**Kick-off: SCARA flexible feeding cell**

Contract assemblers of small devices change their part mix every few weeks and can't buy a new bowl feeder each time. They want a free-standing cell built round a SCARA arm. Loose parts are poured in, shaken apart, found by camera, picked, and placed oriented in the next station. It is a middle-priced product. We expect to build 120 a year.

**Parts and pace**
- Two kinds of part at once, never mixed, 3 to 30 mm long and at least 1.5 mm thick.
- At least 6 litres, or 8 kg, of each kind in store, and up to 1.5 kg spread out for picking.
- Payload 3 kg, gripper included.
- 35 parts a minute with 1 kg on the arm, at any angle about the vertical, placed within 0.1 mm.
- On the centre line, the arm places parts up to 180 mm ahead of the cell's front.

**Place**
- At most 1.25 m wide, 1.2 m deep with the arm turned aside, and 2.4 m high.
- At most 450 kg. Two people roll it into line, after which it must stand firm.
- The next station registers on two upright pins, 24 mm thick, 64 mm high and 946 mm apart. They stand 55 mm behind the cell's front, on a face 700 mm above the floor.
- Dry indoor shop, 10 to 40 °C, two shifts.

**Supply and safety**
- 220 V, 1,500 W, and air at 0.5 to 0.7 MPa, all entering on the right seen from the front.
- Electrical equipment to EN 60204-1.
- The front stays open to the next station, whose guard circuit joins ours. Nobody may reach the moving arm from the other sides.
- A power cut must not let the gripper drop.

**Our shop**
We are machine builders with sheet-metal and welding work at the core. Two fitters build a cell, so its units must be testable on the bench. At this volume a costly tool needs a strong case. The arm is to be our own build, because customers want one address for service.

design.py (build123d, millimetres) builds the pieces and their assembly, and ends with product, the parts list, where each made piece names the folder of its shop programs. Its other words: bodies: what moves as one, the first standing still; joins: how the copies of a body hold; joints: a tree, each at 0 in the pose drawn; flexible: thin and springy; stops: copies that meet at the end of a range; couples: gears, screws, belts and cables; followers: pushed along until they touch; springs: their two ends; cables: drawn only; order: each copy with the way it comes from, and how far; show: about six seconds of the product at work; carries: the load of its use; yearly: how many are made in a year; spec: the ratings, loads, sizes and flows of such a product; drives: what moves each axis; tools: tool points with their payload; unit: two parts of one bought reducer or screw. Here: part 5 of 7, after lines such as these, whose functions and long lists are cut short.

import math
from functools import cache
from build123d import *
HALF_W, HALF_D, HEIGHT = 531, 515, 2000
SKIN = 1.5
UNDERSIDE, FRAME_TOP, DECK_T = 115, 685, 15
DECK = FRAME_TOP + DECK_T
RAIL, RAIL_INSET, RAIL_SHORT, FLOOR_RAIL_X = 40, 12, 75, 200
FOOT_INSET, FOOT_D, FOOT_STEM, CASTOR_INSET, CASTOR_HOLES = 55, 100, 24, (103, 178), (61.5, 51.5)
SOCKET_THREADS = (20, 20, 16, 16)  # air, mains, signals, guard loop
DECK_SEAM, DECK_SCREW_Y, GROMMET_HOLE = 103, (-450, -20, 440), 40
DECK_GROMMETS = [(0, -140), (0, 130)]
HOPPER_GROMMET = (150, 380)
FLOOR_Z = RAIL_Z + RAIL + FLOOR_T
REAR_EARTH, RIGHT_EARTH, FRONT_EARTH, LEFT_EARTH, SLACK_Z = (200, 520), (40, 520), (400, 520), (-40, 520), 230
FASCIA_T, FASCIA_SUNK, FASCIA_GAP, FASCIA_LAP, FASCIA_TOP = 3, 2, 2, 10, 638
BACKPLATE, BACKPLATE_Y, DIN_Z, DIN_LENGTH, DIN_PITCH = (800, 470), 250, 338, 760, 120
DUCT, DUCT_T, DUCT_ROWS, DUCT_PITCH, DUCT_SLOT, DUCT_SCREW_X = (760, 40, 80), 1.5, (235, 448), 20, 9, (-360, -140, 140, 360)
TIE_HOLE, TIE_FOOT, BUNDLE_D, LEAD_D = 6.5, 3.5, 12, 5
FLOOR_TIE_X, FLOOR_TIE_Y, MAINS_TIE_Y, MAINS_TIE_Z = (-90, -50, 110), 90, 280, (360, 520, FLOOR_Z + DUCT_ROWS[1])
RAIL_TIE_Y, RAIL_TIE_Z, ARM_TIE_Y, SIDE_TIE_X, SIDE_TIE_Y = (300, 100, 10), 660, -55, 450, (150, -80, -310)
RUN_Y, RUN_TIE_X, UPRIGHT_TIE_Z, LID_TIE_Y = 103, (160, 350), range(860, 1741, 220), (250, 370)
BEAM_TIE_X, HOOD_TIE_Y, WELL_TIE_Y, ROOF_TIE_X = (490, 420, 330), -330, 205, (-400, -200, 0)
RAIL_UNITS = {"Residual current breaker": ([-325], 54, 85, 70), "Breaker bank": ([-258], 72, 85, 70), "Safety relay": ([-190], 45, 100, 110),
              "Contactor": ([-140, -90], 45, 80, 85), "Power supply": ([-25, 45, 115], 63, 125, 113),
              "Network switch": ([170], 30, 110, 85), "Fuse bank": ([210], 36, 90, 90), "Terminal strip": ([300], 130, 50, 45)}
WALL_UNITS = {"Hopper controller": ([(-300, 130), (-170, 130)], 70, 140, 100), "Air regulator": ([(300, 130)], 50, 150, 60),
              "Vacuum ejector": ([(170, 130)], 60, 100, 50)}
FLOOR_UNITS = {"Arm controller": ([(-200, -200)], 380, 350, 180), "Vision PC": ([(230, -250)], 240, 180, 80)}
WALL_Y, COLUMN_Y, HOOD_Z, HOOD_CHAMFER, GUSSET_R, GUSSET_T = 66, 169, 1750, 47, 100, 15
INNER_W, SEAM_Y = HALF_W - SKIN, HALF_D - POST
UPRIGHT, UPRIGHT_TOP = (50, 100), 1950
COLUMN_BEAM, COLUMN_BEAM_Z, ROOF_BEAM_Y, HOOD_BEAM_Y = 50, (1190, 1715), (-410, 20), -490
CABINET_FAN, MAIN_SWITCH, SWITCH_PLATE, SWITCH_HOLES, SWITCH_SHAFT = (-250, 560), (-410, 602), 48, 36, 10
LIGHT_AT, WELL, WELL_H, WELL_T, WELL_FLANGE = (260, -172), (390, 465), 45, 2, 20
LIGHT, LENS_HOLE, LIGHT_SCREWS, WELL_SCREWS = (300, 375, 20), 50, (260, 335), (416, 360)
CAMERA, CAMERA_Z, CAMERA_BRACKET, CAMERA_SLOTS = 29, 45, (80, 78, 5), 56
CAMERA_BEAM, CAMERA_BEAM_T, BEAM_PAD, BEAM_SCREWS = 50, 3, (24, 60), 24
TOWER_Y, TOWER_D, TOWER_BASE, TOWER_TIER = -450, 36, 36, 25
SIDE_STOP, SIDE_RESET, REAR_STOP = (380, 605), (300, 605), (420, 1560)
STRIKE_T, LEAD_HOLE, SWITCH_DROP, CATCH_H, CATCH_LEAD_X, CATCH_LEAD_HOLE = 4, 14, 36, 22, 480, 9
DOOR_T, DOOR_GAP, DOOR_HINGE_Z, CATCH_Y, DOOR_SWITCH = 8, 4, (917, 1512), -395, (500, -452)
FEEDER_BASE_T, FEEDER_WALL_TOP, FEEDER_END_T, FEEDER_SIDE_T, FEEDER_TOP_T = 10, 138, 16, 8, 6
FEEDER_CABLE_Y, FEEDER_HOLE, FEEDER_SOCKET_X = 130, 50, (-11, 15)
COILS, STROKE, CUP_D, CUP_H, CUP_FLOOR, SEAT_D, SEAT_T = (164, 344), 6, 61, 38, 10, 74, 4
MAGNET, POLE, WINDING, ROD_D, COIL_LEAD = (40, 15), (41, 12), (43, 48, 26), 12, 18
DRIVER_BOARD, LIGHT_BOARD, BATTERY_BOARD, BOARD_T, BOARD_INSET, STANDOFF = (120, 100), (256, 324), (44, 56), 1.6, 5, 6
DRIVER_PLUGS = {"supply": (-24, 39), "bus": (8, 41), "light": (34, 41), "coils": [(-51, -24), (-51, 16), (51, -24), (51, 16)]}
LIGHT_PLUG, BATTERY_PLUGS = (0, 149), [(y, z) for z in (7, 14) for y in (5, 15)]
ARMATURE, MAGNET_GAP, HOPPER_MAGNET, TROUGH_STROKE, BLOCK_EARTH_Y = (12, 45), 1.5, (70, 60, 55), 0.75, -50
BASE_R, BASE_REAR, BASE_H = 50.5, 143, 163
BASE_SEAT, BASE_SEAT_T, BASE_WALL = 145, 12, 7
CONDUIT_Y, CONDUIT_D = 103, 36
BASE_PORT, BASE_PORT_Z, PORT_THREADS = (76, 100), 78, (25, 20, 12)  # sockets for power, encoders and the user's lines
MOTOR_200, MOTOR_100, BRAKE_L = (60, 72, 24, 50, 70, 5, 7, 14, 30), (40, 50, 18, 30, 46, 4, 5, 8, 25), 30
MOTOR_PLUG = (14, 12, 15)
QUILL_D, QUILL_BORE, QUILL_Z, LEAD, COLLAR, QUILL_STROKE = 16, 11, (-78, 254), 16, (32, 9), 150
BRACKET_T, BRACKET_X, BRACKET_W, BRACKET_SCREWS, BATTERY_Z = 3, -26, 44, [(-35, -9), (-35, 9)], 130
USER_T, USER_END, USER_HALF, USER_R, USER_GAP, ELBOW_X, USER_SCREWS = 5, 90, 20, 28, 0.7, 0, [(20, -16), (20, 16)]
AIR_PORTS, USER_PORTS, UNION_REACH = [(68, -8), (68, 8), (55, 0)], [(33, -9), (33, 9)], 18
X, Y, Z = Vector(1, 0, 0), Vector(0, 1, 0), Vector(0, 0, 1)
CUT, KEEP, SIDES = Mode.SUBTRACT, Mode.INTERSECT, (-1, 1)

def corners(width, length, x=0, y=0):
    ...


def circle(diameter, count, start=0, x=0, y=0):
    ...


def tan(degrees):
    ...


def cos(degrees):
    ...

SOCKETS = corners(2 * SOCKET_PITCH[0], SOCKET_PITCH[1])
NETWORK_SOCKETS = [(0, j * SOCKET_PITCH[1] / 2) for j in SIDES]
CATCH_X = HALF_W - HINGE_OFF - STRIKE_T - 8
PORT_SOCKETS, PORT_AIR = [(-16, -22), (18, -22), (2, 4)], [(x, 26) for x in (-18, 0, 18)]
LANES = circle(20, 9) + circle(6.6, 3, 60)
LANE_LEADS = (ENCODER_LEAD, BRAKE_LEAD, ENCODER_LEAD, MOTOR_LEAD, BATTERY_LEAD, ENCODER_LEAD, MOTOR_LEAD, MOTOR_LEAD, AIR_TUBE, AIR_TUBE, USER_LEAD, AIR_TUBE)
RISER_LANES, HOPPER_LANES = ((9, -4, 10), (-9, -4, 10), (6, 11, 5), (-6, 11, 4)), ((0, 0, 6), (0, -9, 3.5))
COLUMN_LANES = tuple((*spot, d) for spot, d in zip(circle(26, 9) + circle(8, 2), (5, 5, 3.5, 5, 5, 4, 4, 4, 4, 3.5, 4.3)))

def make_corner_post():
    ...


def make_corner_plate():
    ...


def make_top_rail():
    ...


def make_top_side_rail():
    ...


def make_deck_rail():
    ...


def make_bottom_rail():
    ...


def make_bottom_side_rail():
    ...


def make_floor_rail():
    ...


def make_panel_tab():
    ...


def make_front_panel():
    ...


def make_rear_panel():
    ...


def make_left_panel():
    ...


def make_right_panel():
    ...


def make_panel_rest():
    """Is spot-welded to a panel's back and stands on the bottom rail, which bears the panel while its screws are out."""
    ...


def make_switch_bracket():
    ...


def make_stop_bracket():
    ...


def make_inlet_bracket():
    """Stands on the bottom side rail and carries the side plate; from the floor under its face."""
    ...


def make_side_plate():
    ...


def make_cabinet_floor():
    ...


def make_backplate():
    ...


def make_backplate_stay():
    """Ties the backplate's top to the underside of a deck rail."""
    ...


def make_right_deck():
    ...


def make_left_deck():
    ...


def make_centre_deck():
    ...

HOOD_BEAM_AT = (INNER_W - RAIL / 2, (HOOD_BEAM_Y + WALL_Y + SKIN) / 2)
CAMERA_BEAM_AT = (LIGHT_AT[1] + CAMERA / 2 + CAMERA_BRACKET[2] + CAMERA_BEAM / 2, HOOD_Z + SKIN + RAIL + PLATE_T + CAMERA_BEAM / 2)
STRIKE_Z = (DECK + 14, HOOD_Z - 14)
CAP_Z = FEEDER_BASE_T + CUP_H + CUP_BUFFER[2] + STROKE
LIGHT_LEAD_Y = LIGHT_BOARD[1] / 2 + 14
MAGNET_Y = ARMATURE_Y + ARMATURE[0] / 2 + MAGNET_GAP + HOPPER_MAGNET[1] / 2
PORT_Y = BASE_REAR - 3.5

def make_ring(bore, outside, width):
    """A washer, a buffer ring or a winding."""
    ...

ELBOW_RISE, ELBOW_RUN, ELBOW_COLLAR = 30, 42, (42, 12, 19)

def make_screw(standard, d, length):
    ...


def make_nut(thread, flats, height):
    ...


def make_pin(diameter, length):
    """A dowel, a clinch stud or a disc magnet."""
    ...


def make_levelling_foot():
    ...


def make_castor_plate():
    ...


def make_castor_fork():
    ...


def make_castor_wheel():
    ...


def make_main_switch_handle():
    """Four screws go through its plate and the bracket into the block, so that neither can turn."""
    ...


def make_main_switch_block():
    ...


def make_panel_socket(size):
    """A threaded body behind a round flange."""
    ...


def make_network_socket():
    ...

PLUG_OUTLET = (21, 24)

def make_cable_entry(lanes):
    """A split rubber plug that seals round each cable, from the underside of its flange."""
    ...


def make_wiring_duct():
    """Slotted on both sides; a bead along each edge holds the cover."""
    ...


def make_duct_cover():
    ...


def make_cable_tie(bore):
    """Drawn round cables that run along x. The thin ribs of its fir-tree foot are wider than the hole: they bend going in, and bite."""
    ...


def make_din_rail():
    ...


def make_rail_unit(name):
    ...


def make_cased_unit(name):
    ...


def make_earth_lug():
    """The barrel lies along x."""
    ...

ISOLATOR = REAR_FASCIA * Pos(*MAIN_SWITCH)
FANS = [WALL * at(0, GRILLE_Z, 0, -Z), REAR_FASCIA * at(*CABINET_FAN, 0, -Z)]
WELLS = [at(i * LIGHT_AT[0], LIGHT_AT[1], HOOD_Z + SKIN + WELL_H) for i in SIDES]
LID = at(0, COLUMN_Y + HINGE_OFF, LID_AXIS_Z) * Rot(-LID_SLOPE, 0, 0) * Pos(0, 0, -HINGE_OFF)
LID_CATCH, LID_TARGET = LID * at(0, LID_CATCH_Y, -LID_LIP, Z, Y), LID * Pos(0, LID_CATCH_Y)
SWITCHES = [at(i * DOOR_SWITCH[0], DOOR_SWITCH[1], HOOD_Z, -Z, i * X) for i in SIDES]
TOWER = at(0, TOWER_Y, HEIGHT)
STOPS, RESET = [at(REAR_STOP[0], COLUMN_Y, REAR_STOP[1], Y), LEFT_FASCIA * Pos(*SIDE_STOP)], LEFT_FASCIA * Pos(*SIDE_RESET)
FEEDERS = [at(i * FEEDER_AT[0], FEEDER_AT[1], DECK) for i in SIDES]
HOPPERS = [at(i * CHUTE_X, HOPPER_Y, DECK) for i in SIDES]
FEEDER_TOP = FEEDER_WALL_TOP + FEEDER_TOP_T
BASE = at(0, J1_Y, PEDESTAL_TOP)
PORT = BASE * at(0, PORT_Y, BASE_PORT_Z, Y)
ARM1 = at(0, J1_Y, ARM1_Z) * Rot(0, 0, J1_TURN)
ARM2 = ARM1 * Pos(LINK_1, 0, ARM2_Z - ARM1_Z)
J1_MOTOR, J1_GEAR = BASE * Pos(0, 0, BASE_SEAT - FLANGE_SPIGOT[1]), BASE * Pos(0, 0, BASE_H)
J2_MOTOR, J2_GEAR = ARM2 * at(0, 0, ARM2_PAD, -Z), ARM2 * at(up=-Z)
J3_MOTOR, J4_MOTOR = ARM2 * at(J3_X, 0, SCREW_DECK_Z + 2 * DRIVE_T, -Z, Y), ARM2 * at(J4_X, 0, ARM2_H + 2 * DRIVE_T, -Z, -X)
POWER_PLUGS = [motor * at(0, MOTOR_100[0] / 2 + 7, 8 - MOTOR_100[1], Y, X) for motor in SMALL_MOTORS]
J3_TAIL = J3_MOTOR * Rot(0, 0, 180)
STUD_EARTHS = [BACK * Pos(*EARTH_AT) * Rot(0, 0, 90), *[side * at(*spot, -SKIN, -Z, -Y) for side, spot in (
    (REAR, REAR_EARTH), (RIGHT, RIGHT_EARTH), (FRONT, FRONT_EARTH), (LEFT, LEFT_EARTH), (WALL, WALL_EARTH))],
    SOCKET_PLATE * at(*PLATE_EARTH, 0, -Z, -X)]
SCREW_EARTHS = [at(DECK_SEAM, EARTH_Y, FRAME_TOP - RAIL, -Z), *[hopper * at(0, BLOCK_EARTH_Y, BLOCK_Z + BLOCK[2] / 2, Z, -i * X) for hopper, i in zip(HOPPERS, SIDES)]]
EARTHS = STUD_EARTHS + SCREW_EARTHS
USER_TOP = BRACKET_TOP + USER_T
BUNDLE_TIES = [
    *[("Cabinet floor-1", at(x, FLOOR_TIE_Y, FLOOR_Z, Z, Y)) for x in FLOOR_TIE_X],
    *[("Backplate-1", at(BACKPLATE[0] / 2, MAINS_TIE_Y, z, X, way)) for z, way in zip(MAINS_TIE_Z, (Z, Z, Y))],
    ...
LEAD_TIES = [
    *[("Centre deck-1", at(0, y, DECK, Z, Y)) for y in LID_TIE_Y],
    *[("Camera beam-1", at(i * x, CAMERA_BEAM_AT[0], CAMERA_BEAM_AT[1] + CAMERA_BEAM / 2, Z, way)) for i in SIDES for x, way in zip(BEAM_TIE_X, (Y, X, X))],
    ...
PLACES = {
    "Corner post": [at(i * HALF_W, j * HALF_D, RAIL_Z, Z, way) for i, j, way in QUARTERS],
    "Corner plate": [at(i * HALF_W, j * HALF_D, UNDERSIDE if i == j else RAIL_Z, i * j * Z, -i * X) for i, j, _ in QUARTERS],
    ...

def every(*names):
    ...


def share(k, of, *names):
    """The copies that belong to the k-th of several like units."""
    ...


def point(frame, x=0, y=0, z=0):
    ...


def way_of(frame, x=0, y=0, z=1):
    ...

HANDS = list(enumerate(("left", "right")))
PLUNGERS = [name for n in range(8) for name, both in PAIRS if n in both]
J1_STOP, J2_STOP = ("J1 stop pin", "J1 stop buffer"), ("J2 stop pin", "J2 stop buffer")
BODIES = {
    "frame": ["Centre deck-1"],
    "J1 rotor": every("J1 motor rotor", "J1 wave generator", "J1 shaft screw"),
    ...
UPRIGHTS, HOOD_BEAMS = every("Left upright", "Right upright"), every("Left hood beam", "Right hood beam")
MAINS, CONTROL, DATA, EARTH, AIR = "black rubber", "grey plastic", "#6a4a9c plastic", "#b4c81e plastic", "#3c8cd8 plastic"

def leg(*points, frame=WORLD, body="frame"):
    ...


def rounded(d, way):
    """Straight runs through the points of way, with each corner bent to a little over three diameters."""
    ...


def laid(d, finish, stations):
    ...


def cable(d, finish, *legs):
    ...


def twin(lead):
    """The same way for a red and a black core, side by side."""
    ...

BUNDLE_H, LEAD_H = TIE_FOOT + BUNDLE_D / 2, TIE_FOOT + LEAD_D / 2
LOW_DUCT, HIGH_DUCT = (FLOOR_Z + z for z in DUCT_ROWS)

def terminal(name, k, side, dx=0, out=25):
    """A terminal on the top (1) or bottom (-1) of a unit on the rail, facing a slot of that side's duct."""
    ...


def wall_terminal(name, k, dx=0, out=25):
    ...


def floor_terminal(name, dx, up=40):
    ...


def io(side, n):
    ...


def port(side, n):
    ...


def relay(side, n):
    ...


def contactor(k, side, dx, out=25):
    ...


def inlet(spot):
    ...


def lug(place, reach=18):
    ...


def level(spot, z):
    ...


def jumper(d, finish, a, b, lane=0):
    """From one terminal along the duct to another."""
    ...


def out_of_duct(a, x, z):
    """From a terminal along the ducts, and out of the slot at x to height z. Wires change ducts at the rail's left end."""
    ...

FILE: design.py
def to_floor_unit(d, finish, a, tie, aside, b):
    x, z = FLOOR_TIE_X[tie] + aside, FLOOR_Z + BUNDLE_H
    return cable(d, finish, leg(*out_of_duct(a, x, z), (x, FLOOR_TIE_Y + 20, z), (x, FLOOR_TIE_Y - 20, z), (b[0], b[1] + 25, b[2]), b))


def by_deck_rail(d, finish, a, i, aside, y, *ends):
    """Out of the upper duct and through the ties on a deck rail's outer face, as far as y."""
    x = i * (DECK_SEAM + RAIL / 2 + BUNDLE_H + aside)
    return cable(d, finish, leg(*out_of_duct(a, x, RAIL_TIE_Z), (x, 280 if y > BACKPLATE_Y else 120, RAIL_TIE_Z), (x, y, RAIL_TIE_Z), *ends))


def under_deck(d, finish, a, i, aside, y, *ends):
    """Out of the upper duct and forward through the ties under a side deck, as far as y."""
    x, z = i * (SIDE_TIE_X + aside), FRAME_TOP - BUNDLE_H
    return cable(d, finish, leg(*out_of_duct(a, i * (DUCT[0] - DUCT_PITCH) / 2, z), (x, a[1], z), (x, y, z), *ends))


def service_loop(x, y, stud):
    """Hangs slack to a panel's earth stud, so that the panel can be stood on the floor beside its opening."""
    return (x, y, SLACK_Z), level(lug(STUD_EARTHS[stud]), SLACK_Z), lug(STUD_EARTHS[stud])


def from_inlet(d, finish, start, x, end):
    """From a socket of the side plate into the end of the lower duct."""
    return cable(d, finish, leg(start, (x, *start[1:]), (x, end[1], LOW_DUCT), level(end, LOW_DUCT), end))


MAINS_IN, MAINS_EARTH, MAINS_X = inlet(SOCKETS[1]), inlet((SOCKETS[1][0], SOCKETS[1][1] + 6)), BACKPLATE[0] / 2 + BUNDLE_H
SWITCH_LINE, SWITCH_LOAD = (point(ISOLATOR, 0, j * (HIGH_DUCT - MAIN_SWITCH[1]), -FASCIA_T - 58) for j in SIDES)
RCD_IN, FAN_LEAD = terminal("Residual current breaker", 0, 1), point(FANS[1], 60, 0, 16)
CABINET_CABLES = [
    # Mains
    cable(8, MAINS, leg(MAINS_IN, (470, *MAINS_IN[1:]), (MAINS_X, MAINS_TIE_Y, 300), (MAINS_X, MAINS_TIE_Y, SWITCH_LINE[2]), SWITCH_LINE)),
    cable(8, MAINS, leg(SWITCH_LOAD, (MAINS_X, RCD_IN[1], HIGH_DUCT), level(RCD_IN, HIGH_DUCT + 10), RCD_IN)),
    jumper(6, MAINS, terminal("Residual current breaker", 0, -1, 0, 36), terminal("Breaker bank", 0, -1, 0, 36), -8),
    jumper(6, MAINS, terminal("Breaker bank", 0, 1, 25, 12), contactor(0, 1, -10, 12), 7),
    jumper(6, MAINS, terminal("Breaker bank", 0, 1, -15, 12), terminal("Power supply", 0, 1, 0, 12), 14),
    to_floor_unit(5, MAINS, terminal("Breaker bank", 0, 1, -15, 45), 0, -3.5, floor_terminal("Arm controller", 85)),
    jumper(6, MAINS, contactor(0, -1, -10, 36), contactor(1, -1, -20, 36), -8),
    to_floor_unit(7, MAINS, contactor(1, -1, 0, 55), 0, 2.5, floor_terminal("Arm controller", 115)),
    *[jumper(6, MAINS, contactor(1, -1, 20, 12 + 12 * k), wall_terminal("Hopper controller", k, 0, 12 + 12 * k)) for k, _ in HANDS],
    *[jumper(6, MAINS, contactor(1, -1, 20, 42 + 10 * k), terminal("Power supply", k + 1, -1, -15, 42 + 10 * k), -12) for k, _ in HANDS],
    # 24 V, signals and data
    jumper(5, CONTROL, terminal("Power supply", 0, -1, 15, 20), terminal("Fuse bank", 0, -1, 0, 20), -12),
    jumper(7, CONTROL, terminal("Fuse bank", 0, 1, 0, 16), io(1, 21), 12),
    jumper(4, CONTROL, port(-1, 0), io(-1, 1), -6),
    jumper(5, DATA, port(-1, 1), io(-1, 2), -6),
    to_floor_unit(5, CONTROL, io(-1, 5), 2, 2.5, floor_terminal("Vision PC", -70)),
    to_floor_unit(5, DATA, port(-1, 3), 2, -2.5, floor_terminal("Vision PC", -100)),
    to_floor_unit(5, DATA, port(-1, 2), 1, 2.5, floor_terminal("Arm controller", 165)),
    *[from_inlet(5, DATA, inlet(spot), 470 + 12 * k, port(-1, 4 + k)) for k, spot in enumerate(NETWORK_SOCKETS)],
    from_inlet(6, CONTROL, inlet(SOCKETS[2]), 460, io(-1, 21)),
    *[jumper(3, CONTROL, io(-1, 4 * k), wall_terminal("Hopper controller", k, 20, 9), 8 - 16 * k) for k, _ in HANDS],
    jumper(3, CONTROL, io(-1, 8), wall_terminal("Vacuum ejector", 0, 0, 9)),
    *twin(by_deck_rail(2, CONTROL, io(1, 0), 1, 3, 330, (FAN_LEAD[0] - 20, FAN_LEAD[1] - 40, FAN_LEAD[2]), (FAN_LEAD[0] - 20, *FAN_LEAD[1:]), FAN_LEAD)),
    # Stop circuit: supply, both coils, the loop through both mirror contacts, the controller's safe stop, and an input for each device
    jumper(5, CONTROL, relay(1, 2), io(1, 3), 12),
    *[jumper(3, CONTROL, relay(1, 5 + 3 * k), contactor(k, 1, 10, 42 + 8 * k), 14) for k in range(2)],
    *[jumper(3, CONTROL, a, b, -8) for a, b in ((relay(1, 10), contactor(0, 1, -10, 58)), (contactor(0, 1, 10, 58), contactor(1, 1, -20, 58)), (contactor(1, 1, 0, 62), relay(1, 14)))],
    to_floor_unit(4, CONTROL, relay(-1, 13), 1, -2.5, floor_terminal("Arm controller", 140)),
    from_inlet(6, CONTROL, inlet(SOCKETS[3]), 450, relay(-1, 14)),
    under_deck(4, CONTROL, relay(1, 6), -1, -3.5, -325, point(STOPS[1], z=-90), point(STOPS[1], z=-45)),
    *twin(cable(1.5, CONTROL, leg(point(STOPS[1], 0, -6, -45), point(STOPS[1], 0, -6, -62), point(RESET, 0, -6, -62), point(RESET, 0, -6, -45)))),
    *[under_deck(3.5, CONTROL, relay(1, 10 + i), i, 3.5, -335, (i * CATCH_LEAD_X, CATCH_Y, RAIL_TIE_Z), (i * CATCH_LEAD_X, CATCH_Y, STRIKE_Z[0]),
                 (i * (CATCH_X - 8), CATCH_Y, STRIKE_Z[0])) for i in SIDES],
    # Earth
    cable(3.5, EARTH, leg(MAINS_EARTH, (420, *MAINS_EARTH[1:]), (420, MAINS_EARTH[1], lug(STUD_EARTHS[0], 40)[2]), lug(STUD_EARTHS[0], 40), lug(STUD_EARTHS[0]))),
    from_inlet(3.5, EARTH, MAINS_EARTH, 430, io(-1, 23)),
    cable(3.5, EARTH, leg(MAINS_EARTH, (470, *MAINS_EARTH[1:]), point(STUD_EARTHS[6], 37, 0, 59), lug(STUD_EARTHS[6], 37), lug(STUD_EARTHS[6]))),
    cable(3.5, EARTH, leg(*out_of_duct(io(1, 4), 170, RAIL_TIE_Z), lug(SCREW_EARTHS[0], 67), lug(SCREW_EARTHS[0]))),
    by_deck_rail(3.5, EARTH, io(1, 8), -1, 3, 330, *service_loop(-140, 420, 1)),
    under_deck(3.5, EARTH, io(1, 5), 1, 0, 120, *service_loop(SIDE_TIE_X, 120, 2)),
    under_deck(3.5, EARTH, io(1, 6), 1, -3.5, -340, *service_loop(SIDE_TIE_X, -420, 3)),
    under_deck(3.5, EARTH, io(1, 7), -1, 0, 120, *service_loop(-SIDE_TIE_X, 120, 4)),
    # Air
    cable(8, AIR, leg(inlet(SOCKETS[0]), (420, *inlet(SOCKETS[0])[1:]), (375, 213, 255), (325, 213, 255))),
    cable(6, AIR, leg((275, 220, 300), (200, 220, 300))),
]

ARM_PLUGS = [point(PORT, x, y - PLUG_OUTLET[1], 4 + PLUG_OUTLET[0]) for x, y in PORT_SOCKETS]
RISERS = [(DECK_GROMMETS[0][0] + x, DECK_GROMMETS[0][1] + y) for x, y, _ in RISER_LANES]
UNDER_RAIL, INSIDE_RAIL = FRAME_TOP - RAIL - BUNDLE_H, DECK_SEAM - RAIL / 2 - BUNDLE_H
ARM_FEED = [
    *[cable(10, MAINS, leg(start, (start[0], 30, start[2]), (x, 30, UNDER_RAIL), (x, riser[1], UNDER_RAIL), level(riser, UNDER_RAIL), level(riser, 780), level(plug, 900), plug))
      for riser, plug, x, start in zip(RISERS, ARM_PLUGS, (DECK_SEAM, -DECK_SEAM), (floor_terminal("Arm controller", dx, 140) for dx in (140, 100)))],
    cable(5, CONTROL, leg(*out_of_duct(io(1, 9), INSIDE_RAIL, RAIL_TIE_Z), *[(INSIDE_RAIL + 2.5, y, RAIL_TIE_Z) for y in (150, -20)],
                          level(RISERS[2], RAIL_TIE_Z), level(RISERS[2], 800), level(ARM_PLUGS[2], 920), ARM_PLUGS[2])),
    cable(4, AIR, leg((140, 220, 300), *[(INSIDE_RAIL - 2.5, y, z) for y, z in ((220, 300), (125, 300), (125, RAIL_TIE_Z), (-10, RAIL_TIE_Z))],
                      level(RISERS[3], RAIL_TIE_Z), level(RISERS[3], 800), point(PORT, 0, -200, 44), point(PORT, *PORT_AIR[1], 44), point(PORT, *PORT_AIR[1], 6))),
]


def feeder_cables(k):
    feeder, plugs = FEEDERS[k], DRIVER_PLUGS
    board, light = FEEDER_BASE_T + STANDOFF + BOARD_T, FEEDER_TOP + STANDOFF + BOARD_T

    def rising(d, start, aside, plug, x):
        """From the rail to a socket in the feeder's base, and on from there to the driver board."""
        socket = (x, FEEDER_CABLE_Y)
        return [by_deck_rail(d, CONTROL, start, SIDES[k], aside, 3 * aside - 30, level(point(feeder, *socket), RAIL_TIE_Z), point(feeder, *socket)),
                cable(d, CONTROL, leg(level(socket, FEEDER_BASE_T + 8), level(socket, 60), level(plug, 60), level(plug, board), frame=feeder))]

    return [
        *rising(7, terminal("Power supply", k + 1, 1, 15, 70), -2.5, plugs["supply"], FEEDER_SOCKET_X[0]),
        *rising(4, io(1, 10 + k), 3.5, plugs["bus"], FEEDER_SOCKET_X[1]),
        *twin(cable(1.8, CONTROL, leg((*plugs["light"], board), (*plugs["light"], 90), (0, LIGHT_LEAD_Y, 90), (0, LIGHT_LEAD_Y, light + 15), (*LIGHT_PLUG, light + 15), (*LIGHT_PLUG, light), frame=feeder))),
        *[core for plug, (x, y), plunger in zip(plugs["coils"], corners(*COILS), PLUNGERS[4 * k:]) for core in twin(cable(
            1.3, CONTROL, leg((*plug, board), (*plug, 105), frame=feeder), leg((x + COIL_LEAD, y, 90), (x + COIL_LEAD, y, CAP_Z), frame=feeder, body=plunger)))],
    ]


def hopper_cable(k, i):
    """Passes in front of the counterweight."""
    grommet, end = (i * HOPPER_GROMMET[0], HOPPER_GROMMET[1]), point(HOPPERS[k], -i * HOPPER_MAGNET[0] / 2, MAGNET_Y - 15, 200)
    return by_deck_rail(6, MAINS, wall_terminal("Hopper controller", k, -20, 56 + 8 * k), i, -2.5, 320,
                        level(grommet, RAIL_TIE_Z), level(grommet, end[2]), (grommet[0], *end[1:]), end)


def hopper_earth(k, i):
    """The block stands on rubber, so it has an earth wire of its own."""
    grommet, end = (i * HOPPER_GROMMET[0], HOPPER_GROMMET[1] + HOPPER_LANES[1][1]), lug(SCREW_EARTHS[1 + k])
    return by_deck_rail(3.5, EARTH, io(1, 12 + k), i, 3, 315, level(grommet, RAIL_TIE_Z), level(grommet, end[2]), (grommet[0], *end[1:]), end)


def in_column(finish, start, lane, z, *ends):
    """Out of the upper duct and up through the grommet behind the wall, in one of its lanes, to height z."""
    dx, dy, d = COLUMN_LANES[lane]
    spot = (DECK_GROMMETS[1][0] + dx, DECK_GROMMETS[1][1] + dy)
    return cable(d, finish, leg(*out_of_duct(start, spot[0], RAIL_TIE_Z), level(spot, RAIL_TIE_Z), level(spot, z), *ends))


def to_hood(finish, start, lane, i, place, z, *ends):
    """In one of a bundle's four places, tied along the deck and up the inside of an upright to height z."""
    aside, out = circle(BUNDLE_D - LEAD_D - 0.2, 4)[place]
    x, y, low = i * (INNER_W - UPRIGHT[0] - BUNDLE_H - out), RUN_Y + aside, DECK + BUNDLE_H + out
    return in_column(finish, start, lane, DECK + 40, (i * 110, y, low), (i * 380, y, low), (x, y, DECK + 100), (x, y, z), *ends)


def hood_cables(k, i):
    """To the camera, the top light and the door's lock."""
    camera, light, lock = point(WELLS[k], z=CAMERA_Z + 42), point(WELLS[k], 0, LIGHT[1] / 2 - 30, -WELL_T), point(SWITCHES[k], -28, 0, 27)
    y, on_beam, on_well, on_rail = CAMERA_BEAM_AT[0], CAMERA_BEAM_AT[1] + CAMERA_BEAM / 2 + LEAD_H, light[2] + WELL_T + LEAD_H, HOOD_Z + SKIN + RAIL + LEAD_H
    loop = (camera[0] + i * 35, y)
    return [
        to_hood(DATA, port(1, 3 + k), 4 - 4 * k, i, 0, on_beam, (i * 455, y, on_beam), level(loop, on_beam), level(loop, 1925), level(camera, 1925), camera),
        to_hood(CONTROL, io(1, 14 + k), 5 + 3 * k, i, 1, on_well, (light[0], RUN_Y, on_well), (light[0], light[1] + 38, on_well),
                (light[0], light[1] + 20, on_well + 8), level(light, on_well + 8), light),
        to_hood(CONTROL, relay(1, k), 3 - 2 * k, i, 2, on_beam, *[(i * BEAM_TIE_X[0], y - j * 35, on_beam) for j in SIDES],
                *[(i * HOOD_BEAM_AT[0], HOOD_TIE_Y - j * 30, on_rail) for j in SIDES], level(lock, on_rail), lock),
    ]


UNDER_ROOF, LID_LEAD = HEIGHT - SKIN - RAIL - LEAD_H, point(LID_CATCH, -40, 0, 12)
HOOD_CABLES = [
    *hood_cables(0, -1), *hood_cables(1, 1),
    to_hood(CONTROL, io(1, 16), 6, -1, 3, UNDER_ROOF, (-450, ROOF_BEAM_Y[1], UNDER_ROOF), (0, ROOF_BEAM_Y[1], UNDER_ROOF), (0, TOWER_Y, UNDER_ROOF), point(TOWER, z=TOWER_BASE)),
    to_hood(CONTROL, relay(1, 3), 7, 1, 3, REAR_STOP[1], (REAR_STOP[0], RUN_Y, REAR_STOP[1]), point(STOPS[0], z=-45)),
    in_column(CONTROL, relay(1, 4), 2, DECK + 35, (0, LID_TIE_Y[0] - 25, DECK + LEAD_H), level(LID_LEAD, DECK + LEAD_H), LID_LEAD, point(LID_CATCH, -8, 0, 12)),
    in_column(EARTH, io(1, 17), 9, 760, level(lug(STUD_EARTHS[5]), 760), lug(STUD_EARTHS[5])),
    *twin({**in_column(CONTROL, io(1, 18), 10, 920, level(point(FANS[0], z=14), 920), point(FANS[0], 0, 60, 14)), "d": 2}),
]

# The conduit's stations: body, frame, place along the arm, height and slope of its middle line
ELBOW_KNEE, ELBOW_OUT = USER_TOP + ELBOW_RISE, ELBOW_RUN * cos(45)
GLAND_TOP = BASE_H + 26
ARCH = [("frame", BASE * Rot(0, 0, -90), -CONDUIT_Y, GLAND_TOP, 90), ("frame", BASE * Rot(0, 0, -90), -CONDUIT_Y, 338, 90),
        ("first link", ARM1, 85, 332, 0), ("conduit elbow", ARM2, ELBOW_X - ELBOW_OUT, ELBOW_KNEE + ELBOW_OUT, -45)]


def arch(across=0, aside=0):
    return [(body, (place := frame * Pos(x, aside, z) * Rot(0, -slope, 0) * Pos(0, 0, across)).position, Vector(way_of(place, 1, 0, 0))) for body, frame, x, z, slope in ARCH]


def through_arm(finish, lane, start, *ends):
    """From the base up the conduit, in one of twelve lanes, and down into the second link."""
    (across, aside), d = LANES[lane], LANE_LEADS[lane]
    stations = arch(across, aside)
    below = leg(*start, (aside, CONDUIT_Y + across, start[-1][2]), frame=BASE) + [stations[0][:2]]
    above = [stations[-1][:2]] + leg((ELBOW_X + across, aside, ELBOW_KNEE + across * tan(22.5)), (ELBOW_X + across, aside, ends[0][2]), *ends, frame=ARM2, body="second link")
    return laid(d, finish, rounded(d, below)[:-1] + stations + rounded(d, above)[1:])


def pin(k, dx=0, dz=0):
    """A contact at the back of the power (0), the encoders' (1) or the user's (2) socket."""
    return [(-PORT_SOCKETS[k][0] + dx, PORT_Y - 8, BASE_PORT_Z + PORT_SOCKETS[k][1] + dz)]

def servo(frame, motor, depth, dx=0, proud=3.5):
    """A point on a motor's row of sockets, in the link or base that carries it."""
    return tuple(((BASE if frame is J1_MOTOR else ARM2).inverse() * frame * Pos(dx, motor[0] / 2 + proud, -depth)).position)


def socket_of(frame, motor, encoder, dx=0, proud=7):
    return servo(frame, motor, motor[1] + (motor[2] - 7 + BRAKE_L * (frame is J3_TAIL) if encoder else -8), dx, proud - encoder)


J1_POWER, J1_SIGNAL = (socket_of(J1_MOTOR, MOTOR_200, k) for k in (0, 1))
J2_POWER, J3_POWER, J4_POWER = (point(ARM2.inverse() * plug, i * MOTOR_PLUG[0] / 2, 0, MOTOR_PLUG[2] / 2) for plug, i in zip(POWER_PLUGS, (1, -1, 1)))
J2_SIGNAL, J4_SIGNAL = (servo(frame, MOTOR_100, MOTOR_100[1] + MOTOR_100[2] - 2) for frame in (J2_MOTOR, J4_MOTOR))
J3_SIGNAL = socket_of(J3_TAIL, MOTOR_100, 1)
J3_BRAKE, USER_LEAD_Z = servo(J3_TAIL, MOTOR_100, MOTOR_100[1] + BRAKE_L / 2, 0, 0), USER_TOP - 10


def in_second_link(d, *points):
    return cable(d, CONTROL, leg(*points, frame=ARM2, body="second link"))


def battery_lead(k, *ends):
    y, z = BATTERY_PLUGS[k]
    return [(BRACKET_X + BRACKET_T + STANDOFF + BOARD_T, y, BATTERY_Z + z), (ends[0][0], y, BATTERY_Z + z), *ends]


ARM_CABLES = [
    laid(CONDUIT_D, "black plastic", arch()),
    *[cable(5, finish, leg(pin(k, 0, -4)[0], (pin(k)[0][0], 85, pin(k, 0, -4)[0][2]), (end[0], 60, end[2]), end, frame=BASE))
      for k, finish, end in ((0, MAINS, J1_POWER), (1, DATA, J1_SIGNAL))],
    through_arm(MAINS, 6, pin(0, 6, 2), (*LANES[6], 170), (26, -30, 152), (26, *J2_POWER[1:]), J2_POWER),
    through_arm(MAINS, 7, pin(0, 3, 7), (*LANES[7], 166), (38, -28, J3_POWER[2]), (J3_POWER[0], -28, J3_POWER[2]), J3_POWER),
    through_arm(MAINS, 3, pin(0, -6, 2), (22, J4_POWER[1], 135), (22, *J4_POWER[1:]), J4_POWER),
    through_arm(CONTROL, 1, pin(0, -3, 7), (J3_BRAKE[0], LANES[1][1], J3_BRAKE[2] - 4)),
    through_arm(DATA, 5, pin(1, 4, 4), (*LANES[5], 172), (0, -27, 158), level(J2_SIGNAL, 96), J2_SIGNAL),
    through_arm(DATA, 0, pin(1, 0, 4), (60, 0, 128), (60, *J3_SIGNAL[1:]), J3_SIGNAL),
    through_arm(DATA, 2, pin(1, -4, 4), level(J4_SIGNAL, 142), J4_SIGNAL),
    through_arm(CONTROL, 10, pin(2), (*LANES[10], 138), (USER_PORTS[0][0] + 3, USER_PORTS[0][1], 138), (*USER_PORTS[0], USER_LEAD_Z)),
    *[through_arm(AIR, lane, [(-x, PORT_Y - 4, BASE_PORT_Z + z), (-x, PORT_Y - 27, BASE_PORT_Z + z), (LANES[lane][1], CONDUIT_Y + LANES[lane][0], BASE_SEAT)], (*end, 150), (*end, USER_TOP - 8))
      for lane, (x, z), end in zip((8, 9, 11), (PORT_AIR[2], *PORT_AIR[:2]), AIR_PORTS)],
    through_arm(CONTROL, 4, [socket_of(J1_MOTOR, MOTOR_200, 1, 4)], (6, BATTERY_PLUGS[3][0], 166), *battery_lead(3, (6, 0, 0))[1::-1]),
    *[{**in_second_link(1.5, (x, y, USER_LEAD_Z), (x, y, end[2]), (end[0] - 10, *end[1:]), end), "finish": finish}
      for dx, end, finish in ((-3, (J3_BRAKE[0], 7, J3_BRAKE[2] + 1), "red plastic"), (3, (J3_BRAKE[0], 7, J3_BRAKE[2] + 5), "black plastic"))
      for x, y in [(USER_PORTS[1][0] + dx, USER_PORTS[1][1])]],
    in_second_link(1.5, *battery_lead(0, (-4, J2_SIGNAL[1], 125), (-4, *J2_SIGNAL[1:]))),
    in_second_link(1.5, *battery_lead(1, (J4_SIGNAL[0] - 4, J4_SIGNAL[1], 125), (J4_SIGNAL[0] - 4, *J4_SIGNAL[1:]))),
    in_second_link(1.5, *battery_lead(2, (60, -4, J3_SIGNAL[2]), (J3_SIGNAL[0], -4, J3_SIGNAL[2]))),
]

# Rails: 220 V 1500 W from the side inlet through the main switch and the residual current breaker. The 6 A breaker feeds, at all times, the arm
#   controller's control supply (logic, encoders, 24 V for the brake) and Power supply-1 (24 V 10 A). The 10 A breaker feeds, through both contactors
#   in series, the arm's amplifiers (1 kVA), both hopper controllers (180 VA each) and Power supply-2 and -3 (24 V 10 A, one for each feeder).
#   No plug fits another's socket (EN 60204-1, 13.4.5).
# Fuses: Power supply-1 feeds only the fuse bank, whose channels reach their loads through the terminal strip: PC 4 A (0.75 mm2); network switch, safety relay
#   and each top light 2 A (0.25 mm2); I/O with the user's and the signal socket's lines 1 A, door locks 1 A, and fans, tower light and ejector 1 A (0.14 mm2).
# Ways: all wires on the backplate run in its two ducts, and mains cables are sheathed. Beyond them, ties hold each run to floor, rails, decks, uprights and beams.
# Earth: wires go to the backplate, the frame, all four panels, the side plate, the welded column and both hopper blocks, and a core of its power cable to the arm.
#   The decks and the roof are bonded by their screws, whose seats are masked. A panel carries no other wire than its slack earth lead.
# Stop: both stop buttons, each door's lock and lower catch, the lid's catch and the guard socket have a two-channel input each on the safety relay, so that
#   none masks another's fault. It opens the controller's safe stop at once, which brakes all axes under power, and drops both contactors 0.5 s later
#   (stop category 1). It frees the doors and takes a reset only while both mirror contacts report their contactors open. The reset button is under the
#   left door, with the arm in view; its pair runs in the stop button's cable, and pressed while the cell runs it asks for a stop and for the doors.
#   The open front docks to the next station, whose guard and stop button come in at the guard socket.
# Arm: the power plug has 16 poles in use: four amplifiers (J1 5 A peak, J2 to J4 3 A peak), earth, the 24 V 0.4 A brake pair and a standing 24 V.
#   The encoders' plug has 17: four for each encoder, and the screen. The user socket's 12 lines have a plug of their own, from the I/O.
#   J1's leads stay in the base; the others and three air lines run through the conduit. The brake pair and the standing 24 V have a cable of their
#   own; the release button puts that 24 V on the brake, also with the drives off. The battery board keeps the encoders' count from a 3.6 V cell.
# Air: 0.5 to 0.7 MPa from the side inlet through the regulator to the ejector, whose vacuum takes one of the arm's three lines; two are spare.
# Feeders: each driver board has four 3 A bridges, one for each voice coil (11 N an ampere), and a switch for the backlight; its RS-485 lead goes to the I/O.
#   Coils in phase toss the parts; a pair that leads the other rocks the tray and conveys them, forward from the chute or across, into the arm's reach.
# Hoppers: each controller feeds its magnet with up to 3 A, and is started by the I/O, which runs only one hopper and shakes only one tray at a time.
# Cameras take data and power from the network switch.
CABLES = CABINET_CABLES + ARM_FEED + ARM_CABLES + HOOD_CABLES + [lead for k, i in enumerate(SIDES) for lead in feeder_cables(k) + [hopper_cable(k, i), hopper_earth(k, i)]]

# ---------------------------------------------------------------- Order of assembly

# Screws in the arm, the feeders and the hoppers go in with medium thread-locker. Belts are laid in slack and then tensioned.

def put(copies, way=Z, travel=80, path=None):
    """One step; copies is a piece's name or a list of copies."""
    move = {"path": path} if path else {"from": [round(v, 5) for v in way], "travel": travel}
    return [{"put": every(copies) if isinstance(copies, str) else copies, **move}]


def fit(*names, k=0, of=1, travel=45):
    """Each copy goes in along its own axis; those that share a way share a step."""
    steps = []
    for name in names:
        ways = {}
        for copy in share(k, of, name):
            ways.setdefault(tuple(way_of(PLACES[name][int(copy.rpartition("-")[2]) - 1])), []).append(copy)
        steps += [step for way, copies in ways.items() for step in put(copies, way, travel)]
    return steps


def each(name, ways, travel=80):
    return [step for copy, way in zip(every(name), ways) for step in put([copy], way, travel)]


def aside(name, steps, way=Z, travel=80, path=None):
    """Builds a group on the bench and then puts it in."""
    return [{"group": name, "steps": steps}, *put([f"@{name}"], way, travel, path)]


def wind(name):
    return [{"put": every(name), "in_place": "wound"}]


def earth(k):
    studs = len(STUD_EARTHS)
    fixing = fit("Earth nut", k=k, of=studs) if k < studs else fit("Earth screw", k=k - studs, of=len(SCREW_EARTHS))
    return fit("Earth lug", "Earth washer", k=k, of=len(EARTHS)) + fixing


def ties(*hosts):
    """The cable ties of these pieces are pushed in while their holes lie open."""
    steps = {}
    for copy, (host, place) in zip(every("Bundle tie", "Lead tie"), BUNDLE_TIES + LEAD_TIES):
        if host.startswith(hosts):
            steps.setdefault((host, tuple(way_of(place))), []).append(copy)
    return [step for (_, way), some in steps.items() for step in put(some, way, 45)]


def motor(k):
    return share(k, 3, "Motor case", "Motor rotor", "Motor encoder") + (every("J3 brake") if k == 1 else [])


def feeder_steps(k, hand):
    """A feeder is built and tried on the bench, goes in from the front, and is bolted and plugged from the cabinet."""
    one = lambda *names: share(k, 2, *names)
    screws = lambda *names: fit(*names, k=k, of=2)
    plungers, mounts = [], []
    for n in range(4 * k, 4 * k + 4):
        plungers += aside(f"plunger {n + 1}", fit("Coil cap", "Coil lead bush", "Push rod", "Coil cap screw", k=n, of=8) + put(share(n, 8, "Rod buffer"), Z, 120)
                          + put(share(n, 8, "Voice coil"), -Z), Z, 150)
        mounts += put(share(n, 8, "Tray mount foot", "Tray mount rubber", "Tray mount head"))
    bench = [
        *put(one("Feeder base")), *screws("Feeder power socket", "Feeder bus socket", "Coil cup", "Cup buffer", "Coil magnet", "Pole piece"), *put(one("Coil cup screw"), -Z),
        *screws("Driver standoff", "Driver board", "Driver board screw"), *put(one("Feeder end wall")), *put(one("Feeder side wall"), Z, 150), *screws("Feeder wall screw"),
        *put(one("Tray spring"), Z, 150), *plungers, *put(one("Counter spring"), Z, 150),
        *aside(f"{hand} feeder top", put(one("Feeder top")) + put(one("Rod guide"), -Z) + screws("Rod guide screw", "Rod bush", "Upper rod bush") + put([f"Lead bush-{k + 1}"])
               + screws("Backlight standoff", "Backlight board", "Backlight screw")),
        *screws("Feeder top screw"), *mounts, *put(one("Carrier")), *screws("Carrier screw"),
        *aside(f"{hand} fence", put(one("Fence")) + put(one("Fence clip"), -Z, 40)), *put(one("Pick plate")),
        *put(one("Plate O-ring")), *put(one("Plate bush")), *put(one("Pick plate screw")),
    ]
    return aside(f"{hand} feeder", bench, path=[[0, 0, 10], [0, -620, 0]]) + put(one("Feeder bolt"), path=[[0, 0, -80], [0, -400, 0]])


def hopper_steps(k, hand):
    one = lambda *names: share(k, 2, *names)
    screws = lambda *names: fit(*names, k=k, of=2)
    bar = aside(f"{hand} top bar", put(one("Top bar")) + put(one("Armature"), -Z) + screws("Armature screw"), X, 120)
    weights = put(one("Counterweight"), Z, 300) + screws("Counterweight screw")
    return aside(f"{hand} hopper drive", put(one("Hopper block")) + put(one("Rubber mount"), -Z) + put(one("Riser"), -Z) + screws("Mount screw")
                 + earth(8 + k) + put(one("Hopper magnet")) + screws("Hopper magnet screw", "Leaf spring", "Lower leaf clamp", "Lower leaf screw")
                 + bar + screws("Upper leaf clamp", "Upper leaf screw"), Z, 300) + screws("Riser screw") + weights


OUTWARD = Vector(way_of(ARM2, 1, 0, 0))
# Both bearings are pressed on by their inner rings, with the shaft's other end on the anvil. The outer rings slide into the link
# and the drive plate, whose shoulders hold the idler with 0.2 mm of end play
IDLER = [
    *put("Idler shaft"), *put(share(0, 2, "Idler bearing inner ring", "Idler bearing outer ring"), -Z), *put("Small idler pulley"),
    *put("Large idler pulley"), *put(share(1, 2, "Idler bearing inner ring", "Idler bearing outer ring")),
]
SECOND_LINK = [
    *put("Second link"), *fit(*J2_STOP, k=2, of=3), *put(motor(0)), *fit("Motor screw", k=0, of=3), *put("J2 wave generator", -Z), *fit("J2 shaft screw"), *put("J2 O-ring", -Z),
    *put(every("J2 circular spline", "J2 flexspline", "J2 crossed roller ring"), -Z), *fit("J2 reducer screw"),
    *put(["Nut ring-1", "Spline nut-1"], -Z), *fit("Nut ring screw", k=0, of=2), *put("Spline pulley"), *fit("Nut pulley screw", k=0, of=2),
    *aside("idler", IDLER), *wind("J4 spline belt"), *wind("J4 motor belt"),
    *aside("drive plate", put("Drive plate") + aside("tensioner", put("Tension post") + [step for k in (1, 0) for step in put(share(k, 2, "Roller inner ring", "Roller outer ring"), -Z)]
                                                     + put("Roller clip", -OUTWARD, 20), -Z)
           + fit("Tension washer", "Tension screw")), *fit("Deck pillar"),
    *aside("J4 motor", put(["Motor plate-2"]) + put(motor(2)) + fit("Motor screw", k=2, of=3) + put("J4 motor pulley", -Z) + fit("Pulley set screw", k=1, of=2)),
    *fit("Motor plate screw", k=1, of=2),
    *aside("screw deck", put("Screw deck") + put("Cover stay") + fit("Cover stay screw", k=0, of=2) + put(["Nut ring-2", "Screw nut-1"]) + fit("Nut ring screw", k=1, of=2)
           + put("Screw pulley", -Z) + fit("Nut pulley screw", k=1, of=2)
           + aside("J3 motor", put(["Motor plate-1"]) + fit("Jack screw") + put(motor(1)) + fit("Motor screw", k=1, of=3) + put("J3 motor pulley", -Z)
                   + fit("Pulley set screw", k=0, of=2)) + wind("J3 belt") + fit("Motor plate screw", k=0, of=2)), *fit("Pillar washer", "Pillar screw"),
    *put("Quill", Z, 280), *put(["Quill buffer-2"]), *put(["Quill collar-2"]), *put("Quill cover", -Z, 100), *fit("Quill cover screw"),
    *put(["Quill buffer-1"], -Z), *put(["Quill collar-1"], -Z), *fit("Collar screw"),
    *aside("cover bracket", put("Cover bracket") + fit("Battery standoff", "Battery board", "Battery board screw"), Z, 180), *fit("Cover bracket screw"),
    *aside("user plate", put("User plate") + put(every("Conduit swivel", "Conduit elbow")) + fit("User socket", "Brake release button", "Air fitting")), *fit("User plate screw"), *fit("Cover stay screw", k=1, of=2),
    *fit("Motor plug", travel=15),
    # The harness is plugged while the link is open. With the quill run down, the cover slides along the conduit and over the elbow, and comes off the same way.
    {"put": every("Arm cover"), "path": [[0, 0, 28], list(round(v, 3) for v in 19 * (Z - OUTWARD)), [0, 0, 180]], "aside": {copy: [0, 0, -QUILL_STROKE] for copy in BODIES["quill"]}},
    *fit("Cover screw"),
]
ARM = [
    *put("Arm base"), *fit(*J1_STOP, k=0, of=3), *fit(*J1_STOP, k=1, of=3), *fit("Conduit gland"),
    *aside("J1 motor", put("J1 flange") + put("J1 motor O-ring", -Z) + put(every("J1 motor case", "J1 motor rotor", "J1 encoder"), -Z) + fit("J1 motor screw") + put("J1 wave generator")
           + fit("J1 shaft screw"), Z, 140), *fit("J1 flange screw"), *put("J1 O-ring"),
    *put(every("J1 circular spline", "J1 flexspline", "J1 crossed roller ring")), *fit("J1 reducer screw"),
    *aside("connector plate", put("Connector plate") + fit("Arm power socket", "Arm socket", "Base user socket", "Base air fitting"), Y), *fit("Connector plate screw"),
    *aside("first link", put("First link") + fit(*J1_STOP, k=2, of=3) + fit(*J2_STOP, k=0, of=3) + fit(*J2_STOP, k=1, of=3)), *fit("J1 output screw"),
    *aside("second link", SECOND_LINK, Z, 160), *fit("J2 output screw"),
]
COLUMN = [
    *put("Column beam"), *put("Screen rail", Y), *put("Screen plate", -Y), *put("Left upright", -X), *put("Right upright", X), *put("Upright foot", -Z),
    *put(HOOD_BEAMS, -Y), *put("Beam pad"), *put("Back wall", -Z, 1100), *put("Ceiling", -Y, 650), *each("Cheek", (-X, X)), *put(every("Gusset")[::2], -Y), *put(every("Gusset")[1::2], -Y), *put("Roof beam"),
    *put("Hood front", -Y), *put("Rear wall", Y), *put("Rear cap"),
]
ORDER = [
    *put("Bottom rail"), *put("Floor rail"), *put("Corner plate", -Z), *put("Bottom side rail"), *put("Corner post"), *put("Top rail"), *put("Top side rail"),
    *put("Deck rail"), *fit("Panel tab"), *put("Switch bracket", -Y), *put("Stop bracket", X), *put("Inlet bracket"),
    *put(every("Castor plate", "Castor fork", "Castor wheel"), -Z, 120), *fit("Castor screw"),
    *[step for k in range(4) for step in aside(f"foot {k + 1}", put([f"Levelling foot-{k + 1}"]) + put([f"Foot nut-{k + 1}"]), -Z, 50)],
    *put("Cabinet floor", -Y, 1050), *fit("Floor screw"),
    *aside("backplate", put("Backplate") + put(["Earth stud-1"], Y) + fit("DIN rail", "DIN rail screw") + [step for copy in every(*RAIL_UNITS) for step in put([copy], X, DIN_LENGTH)]
           + fit(*WALL_UNITS, "Wall unit screw") + fit("Wiring duct", "Duct screw", "Duct cover", travel=120) + ties("Backplate"), path=[[0, 0, 6], [0, -900, 0]]),
    *fit("Backplate screw"), *put("Backplate stay", Y), *fit("Stay rail screw", "Stay plate screw"), *ties("Cabinet floor", "Deck rail"),
    *put(every(*FLOOR_UNITS), path=[[0, 0, 6], [0, -520, 0]]), *fit("Floor unit screw"),
    *earth(0), *earth(7), *put(share(1, 2, "Fan stud"), Y), *fit("Fan", "Fan nut", k=1, of=2), *fit("Main switch handle", "Main switch block", "Main switch screw"),
    *put(["Stop button-2", "Reset button-1"], -X), *fit("Panel nut", k=1, of=2, travel=60),
    *aside("side plate", put("Side plate") + put(["Earth stud-7"], X) + earth(6)
           + fit("Panel socket", "Signal socket", "Guard socket", "Air inlet", "Network socket", "Socket nut", "Small socket nut"), X), *fit("Side plate screw"),
    *[step for deck in ("Left deck", "Right deck", "Centre deck") for step in aside(deck.lower(), put(deck) + ties(deck))],
    *fit("Deck screw", "Deck grommet", "Riser grommet", "Column grommet", "Catch lead grommet", "Docking pin", "Docking pin screw", "Pedestal dowel"),
    *aside("pedestal", put("Pedestal bottom") + each("Pedestal shell", (Y, -Y), 130) + put("Pedestal top") + fit("Arm dowel")), *put("Pedestal screw", path=[[0, 0, -80], [0, -400, 0]]),
    *[step for k, hand in HANDS for step in hopper_steps(k, hand)],
    *aside("column", COLUMN + fit("Fan stud", "Fan", "Fan nut", k=0, of=2, travel=40) + put(["Earth stud-6"], -Y) + earth(5)
           + ties(*UPRIGHTS, *HOOD_BEAMS, "Roof beam"), Z, 320), *fit("Upright screw"), *put(share(1, 2, "Lead bush"), Z, 260),
    *[step for k, hand in HANDS for step in aside(f"{hand} light", put(share(k, 2, "Light well")) + put(share(k, 2, "Top light"), -Z) + fit("Top light screw", k=k, of=2)
      + ties(f"Light well-{k + 1}"), path=[[0, 0, 60], [0, 40, 0], [0, 0, 0.1]])],
    *fit("Light well screw"), *aside("camera beam", put("Camera beam") + ties("Camera beam"), Z, 220), *put("Camera beam screw"),
    *[step for k, hand in HANDS for step in aside(f"{hand} camera", put(share(k, 2, "Camera")) + put(share(k, 2, "Lens"), -Z) + put(share(k, 2, "Camera bracket"), Y)
      + fit("Camera screw", k=k, of=2), Z, 220)], *fit("Camera bracket screw"),
    *aside("roof", put("Roof") + put(every(*[name for name in PLACES if name.startswith("Tower light")])) + put(["Stop button-1"], Y) + fit("Panel nut", k=0, of=2, travel=60), path=[[0, 0, 20], [0, 1000, 0]]),
    *fit("Roof screw", "Camera hatch", "Hatch screw", "Lid buffer", "Lid buffer screw"),
    *[step for k, hand in HANDS for step in feeder_steps(k, hand)],
    *[step for k, hand in HANDS for step in aside(f"{hand} trough", put(share(k, 2, "Trough")) + put(share(k, 2, "Trough end"), Y)
      + put(share(k, 2, "Trough bridge", "Trough rim")), -Y, 1050)], *fit("Trough screw"),
    *aside("arm", ARM, path=[[0, 0, 20], [0, -500, 0]]), *fit("Arm bolt"),
    *fit("Safety catch", "Catch screw", "Door catch", "Upper catch screw", "Lid catch", "Lid catch screw", "Door switch", "Door switch screw"),
    *put(every("Hinge fixed leaf", "Hinge moving leaf"), -Y), *put(every("Lid hinge fixed leaf", "Lid hinge moving leaf"), Y), *fit("Hinge screw"),
    *aside("lid", put("Lid") + put("Lid target", -Vector(way_of(LID))) + fit("Lid target screw"), way_of(LID), 45), *fit("Lid washer", "Lid screw"),
    *[step for k, hand in HANDS for step in aside(f"{hand} door", put(share(k, 2, "Door")) + put(share(k, 2, "Strike plate", "Door target", "Lock pin"), (1 - 2 * k) * X)
      + fit("Strike screw", "Lock pin screw", k=k, of=2), (2 * k - 1) * X)], *fit("Door washer", "Door screw"),
    *[step for k, (name, stud, way) in enumerate((("Front panel", 3, -Y), ("Rear panel", 1, Y), ("Right panel", 2, X), ("Left panel", 4, -X)))
      for step in aside(name.lower(), put(name) + put(share(k, 4, "Panel rest"), -way) + put([f"Earth stud-{stud + 1}"], way) + earth(stud), way)],
    *fit("Panel screw"),
]


def copies(piece, name):
    return [place * piece for place in PLACES[name]]


if __name__ == "__main__":
    assembly = Compound(children=[
        *copies(make_corner_post(), "Corner post"),  # Corner post
        *copies(make_corner_plate(), "Corner plate"),  # Corner plate
        *copies(make_top_rail(), "Top rail"),  # Top rail
        *copies(make_top_side_rail(), "Top side rail"),  # Top side rail
        *copies(make_deck_rail(), "Deck rail"),  # Deck rail
        *copies(make_bottom_rail(), "Bottom rail"),  # Bottom rail
        *copies(make_bottom_side_rail(), "Bottom side rail"),  # Bottom side rail
        *copies(make_floor_rail(), "Floor rail"),  # Floor rail
        *copies(make_panel_tab(), "Panel tab"),  # Panel tab
        *copies(make_switch_bracket(), "Switch bracket"),  # Switch bracket
        *copies(make_stop_bracket(), "Stop bracket"),  # Stop bracket
        *copies(make_inlet_bracket(), "Inlet bracket"),  # Inlet bracket
        *copies(make_front_panel(), "Front panel"),  # Front panel
        *copies(make_rear_panel(), "Rear panel"),  # Rear panel
        *copies(make_right_panel(), "Right panel"),  # Right panel
        *copies(make_left_panel(), "Left panel"),  # Left panel
        *copies(make_panel_rest(), "Panel rest"),  # Panel rest
        *copies(make_screw("ISO7380", 8, 10), "Panel screw"),  # Panel screw
        *copies(make_side_plate(), "Side plate"),  # Side plate
        *copies(make_screw("ISO7380", 3, 6), "Side plate screw"),  # Side plate screw
        *copies(make_panel_socket(SOCKET_THREADS[1]), "Panel socket"),  # Panel socket
        *copies(make_panel_socket(SOCKET_THREADS[2]), "Signal socket"),  # Signal socket
        *copies(make_panel_socket(SOCKET_THREADS[3]), "Guard socket"),  # Guard socket
        *copies(make_panel_socket(SOCKET_THREADS[0]), "Air inlet"),  # Air inlet
        *copies(make_network_socket(), "Network socket"),  # Network socket
        *copies(make_nut(20, 24, 4), "Socket nut"),  # Socket nut
        *copies(make_nut(16, 19, 4), "Small socket nut"),  # Small socket nut
        *copies(make_levelling_foot(), "Levelling foot"),  # Levelling foot
        *copies(make_nut(FOOT_STEM, 36, 12), "Foot nut"),  # Foot nut
        *copies(make_castor_plate(), "Castor plate"),  # Castor plate
        *copies(make_castor_fork(), "Castor fork"),  # Castor fork
        *copies(make_castor_wheel(), "Castor wheel"),  # Castor wheel
        *copies(make_screw("ISO7380", 8, 12), "Castor screw"),  # Castor screw
        *copies(make_cabinet_floor(), "Cabinet floor"),  # Cabinet floor
        *copies(make_screw("TAPPING", 4.8, 9.5), "Floor screw"),  # Floor screw
        *copies(make_backplate(), "Backplate"),  # Backplate
        *copies(make_screw("TAPPING", 4.8, 9.5), "Backplate screw"),  # Backplate screw
        *copies(make_backplate_stay(), "Backplate stay"),  # Backplate stay
        *copies(make_screw("TAPPING", 4.8, 9.5), "Stay plate screw"),  # Stay plate screw
        *copies(make_screw("ISO7380", 5, 8), "Stay rail screw"),  # Stay rail screw
        *copies(make_din_rail(), "DIN rail"),  # DIN rail
        *copies(make_screw("TAPPING", 4.8, 9.5), "DIN rail screw"),  # DIN rail screw
        *copies(make_wiring_duct(), "Wiring duct"),  # Wiring duct
        *copies(make_screw("TAPPING", 4.2, 9.5), "Duct screw"),  # Duct screw
        *copies(make_duct_cover(), "Duct cover"),  # Duct cover
        *copies(make_cable_tie(BUNDLE_D), "Bundle tie"),  # Bundle tie
        *copies(make_cable_tie(LEAD_D), "Lead tie"),  # Lead tie
        *copies(make_main_switch_handle(), "Main switch handle"),  # Main switch handle
        *copies(make_main_switch_block(), "Main switch block"),  # Main switch block
        *copies(make_screw("ISO7380", 4, 20), "Main switch screw"),  # Main switch screw
        *copies(make_rail_unit("Residual current breaker"), "Residual current breaker"),  # Residual current breaker
        *copies(make_rail_unit("Breaker bank"), "Breaker bank"),  # Breaker bank
        *copies(make_rail_unit("Safety relay"), "Safety relay"),  # Safety relay
        *copies(make_rail_unit("Contactor"), "Contactor"),  # Contactor
        *copies(make_rail_unit("Power supply"), "Power supply"),  # Power supply
        *copies(make_rail_unit("Network switch"), "Network switch"),  # Network switch
        *copies(make_rail_unit("Fuse bank"), "Fuse bank"),  # Fuse bank
        *copies(make_rail_unit("Terminal strip"), "Terminal strip"),  # Terminal strip
        *copies(make_cased_unit("Hopper controller"), "Hopper controller"),  # Hopper controller
        *copies(make_cased_unit("Air regulator"), "Air regulator"),  # Air regulator
        *copies(make_cased_unit("Vacuum ejector"), "Vacuum ejector"),  # Vacuum ejector
        *copies(make_cased_unit("Arm controller"), "Arm controller"),  # Arm controller
        *copies(make_cased_unit("Vision PC"), "Vision PC"),  # Vision PC
        *copies(make_screw("TAPPING", 4.2, 9.5), "Wall unit screw"),  # Wall unit screw
        *copies(make_screw("TAPPING", 4.2, 9.5), "Floor unit screw"),  # Floor unit screw
        *copies(make_earth_lug(), "Earth lug"),  # Earth lug
        *copies(make_ring(5.3, 10, 0.6), "Earth washer"),  # Earth washer
        *copies(make_screw("ISO7380", 5, 8), "Earth screw"),  # Earth screw
        *copies(make_pin(5, 12), "Earth stud"),  # Earth stud
        *copies(make_nut(5, 8, 4.7), "Earth nut"),  # Earth nut
        *copies(make_left_deck(), "Left deck"),  # Left deck
        *copies(make_right_deck(), "Right deck"),  # Right deck
        *copies(make_centre_deck(), "Centre deck"),  # Centre deck
        *copies(make_screw("ISO10642", 5, 20), "Deck screw"),  # Deck screw
        *copies(make_cable_entry(HOPPER_LANES), "Deck grommet"),  # Deck grommet
        *copies(make_cable_entry(RISER_LANES), "Riser grommet"),  # Riser grommet
        *copies(make_cable_entry(COLUMN_LANES), "Column grommet"),  # Column grommet
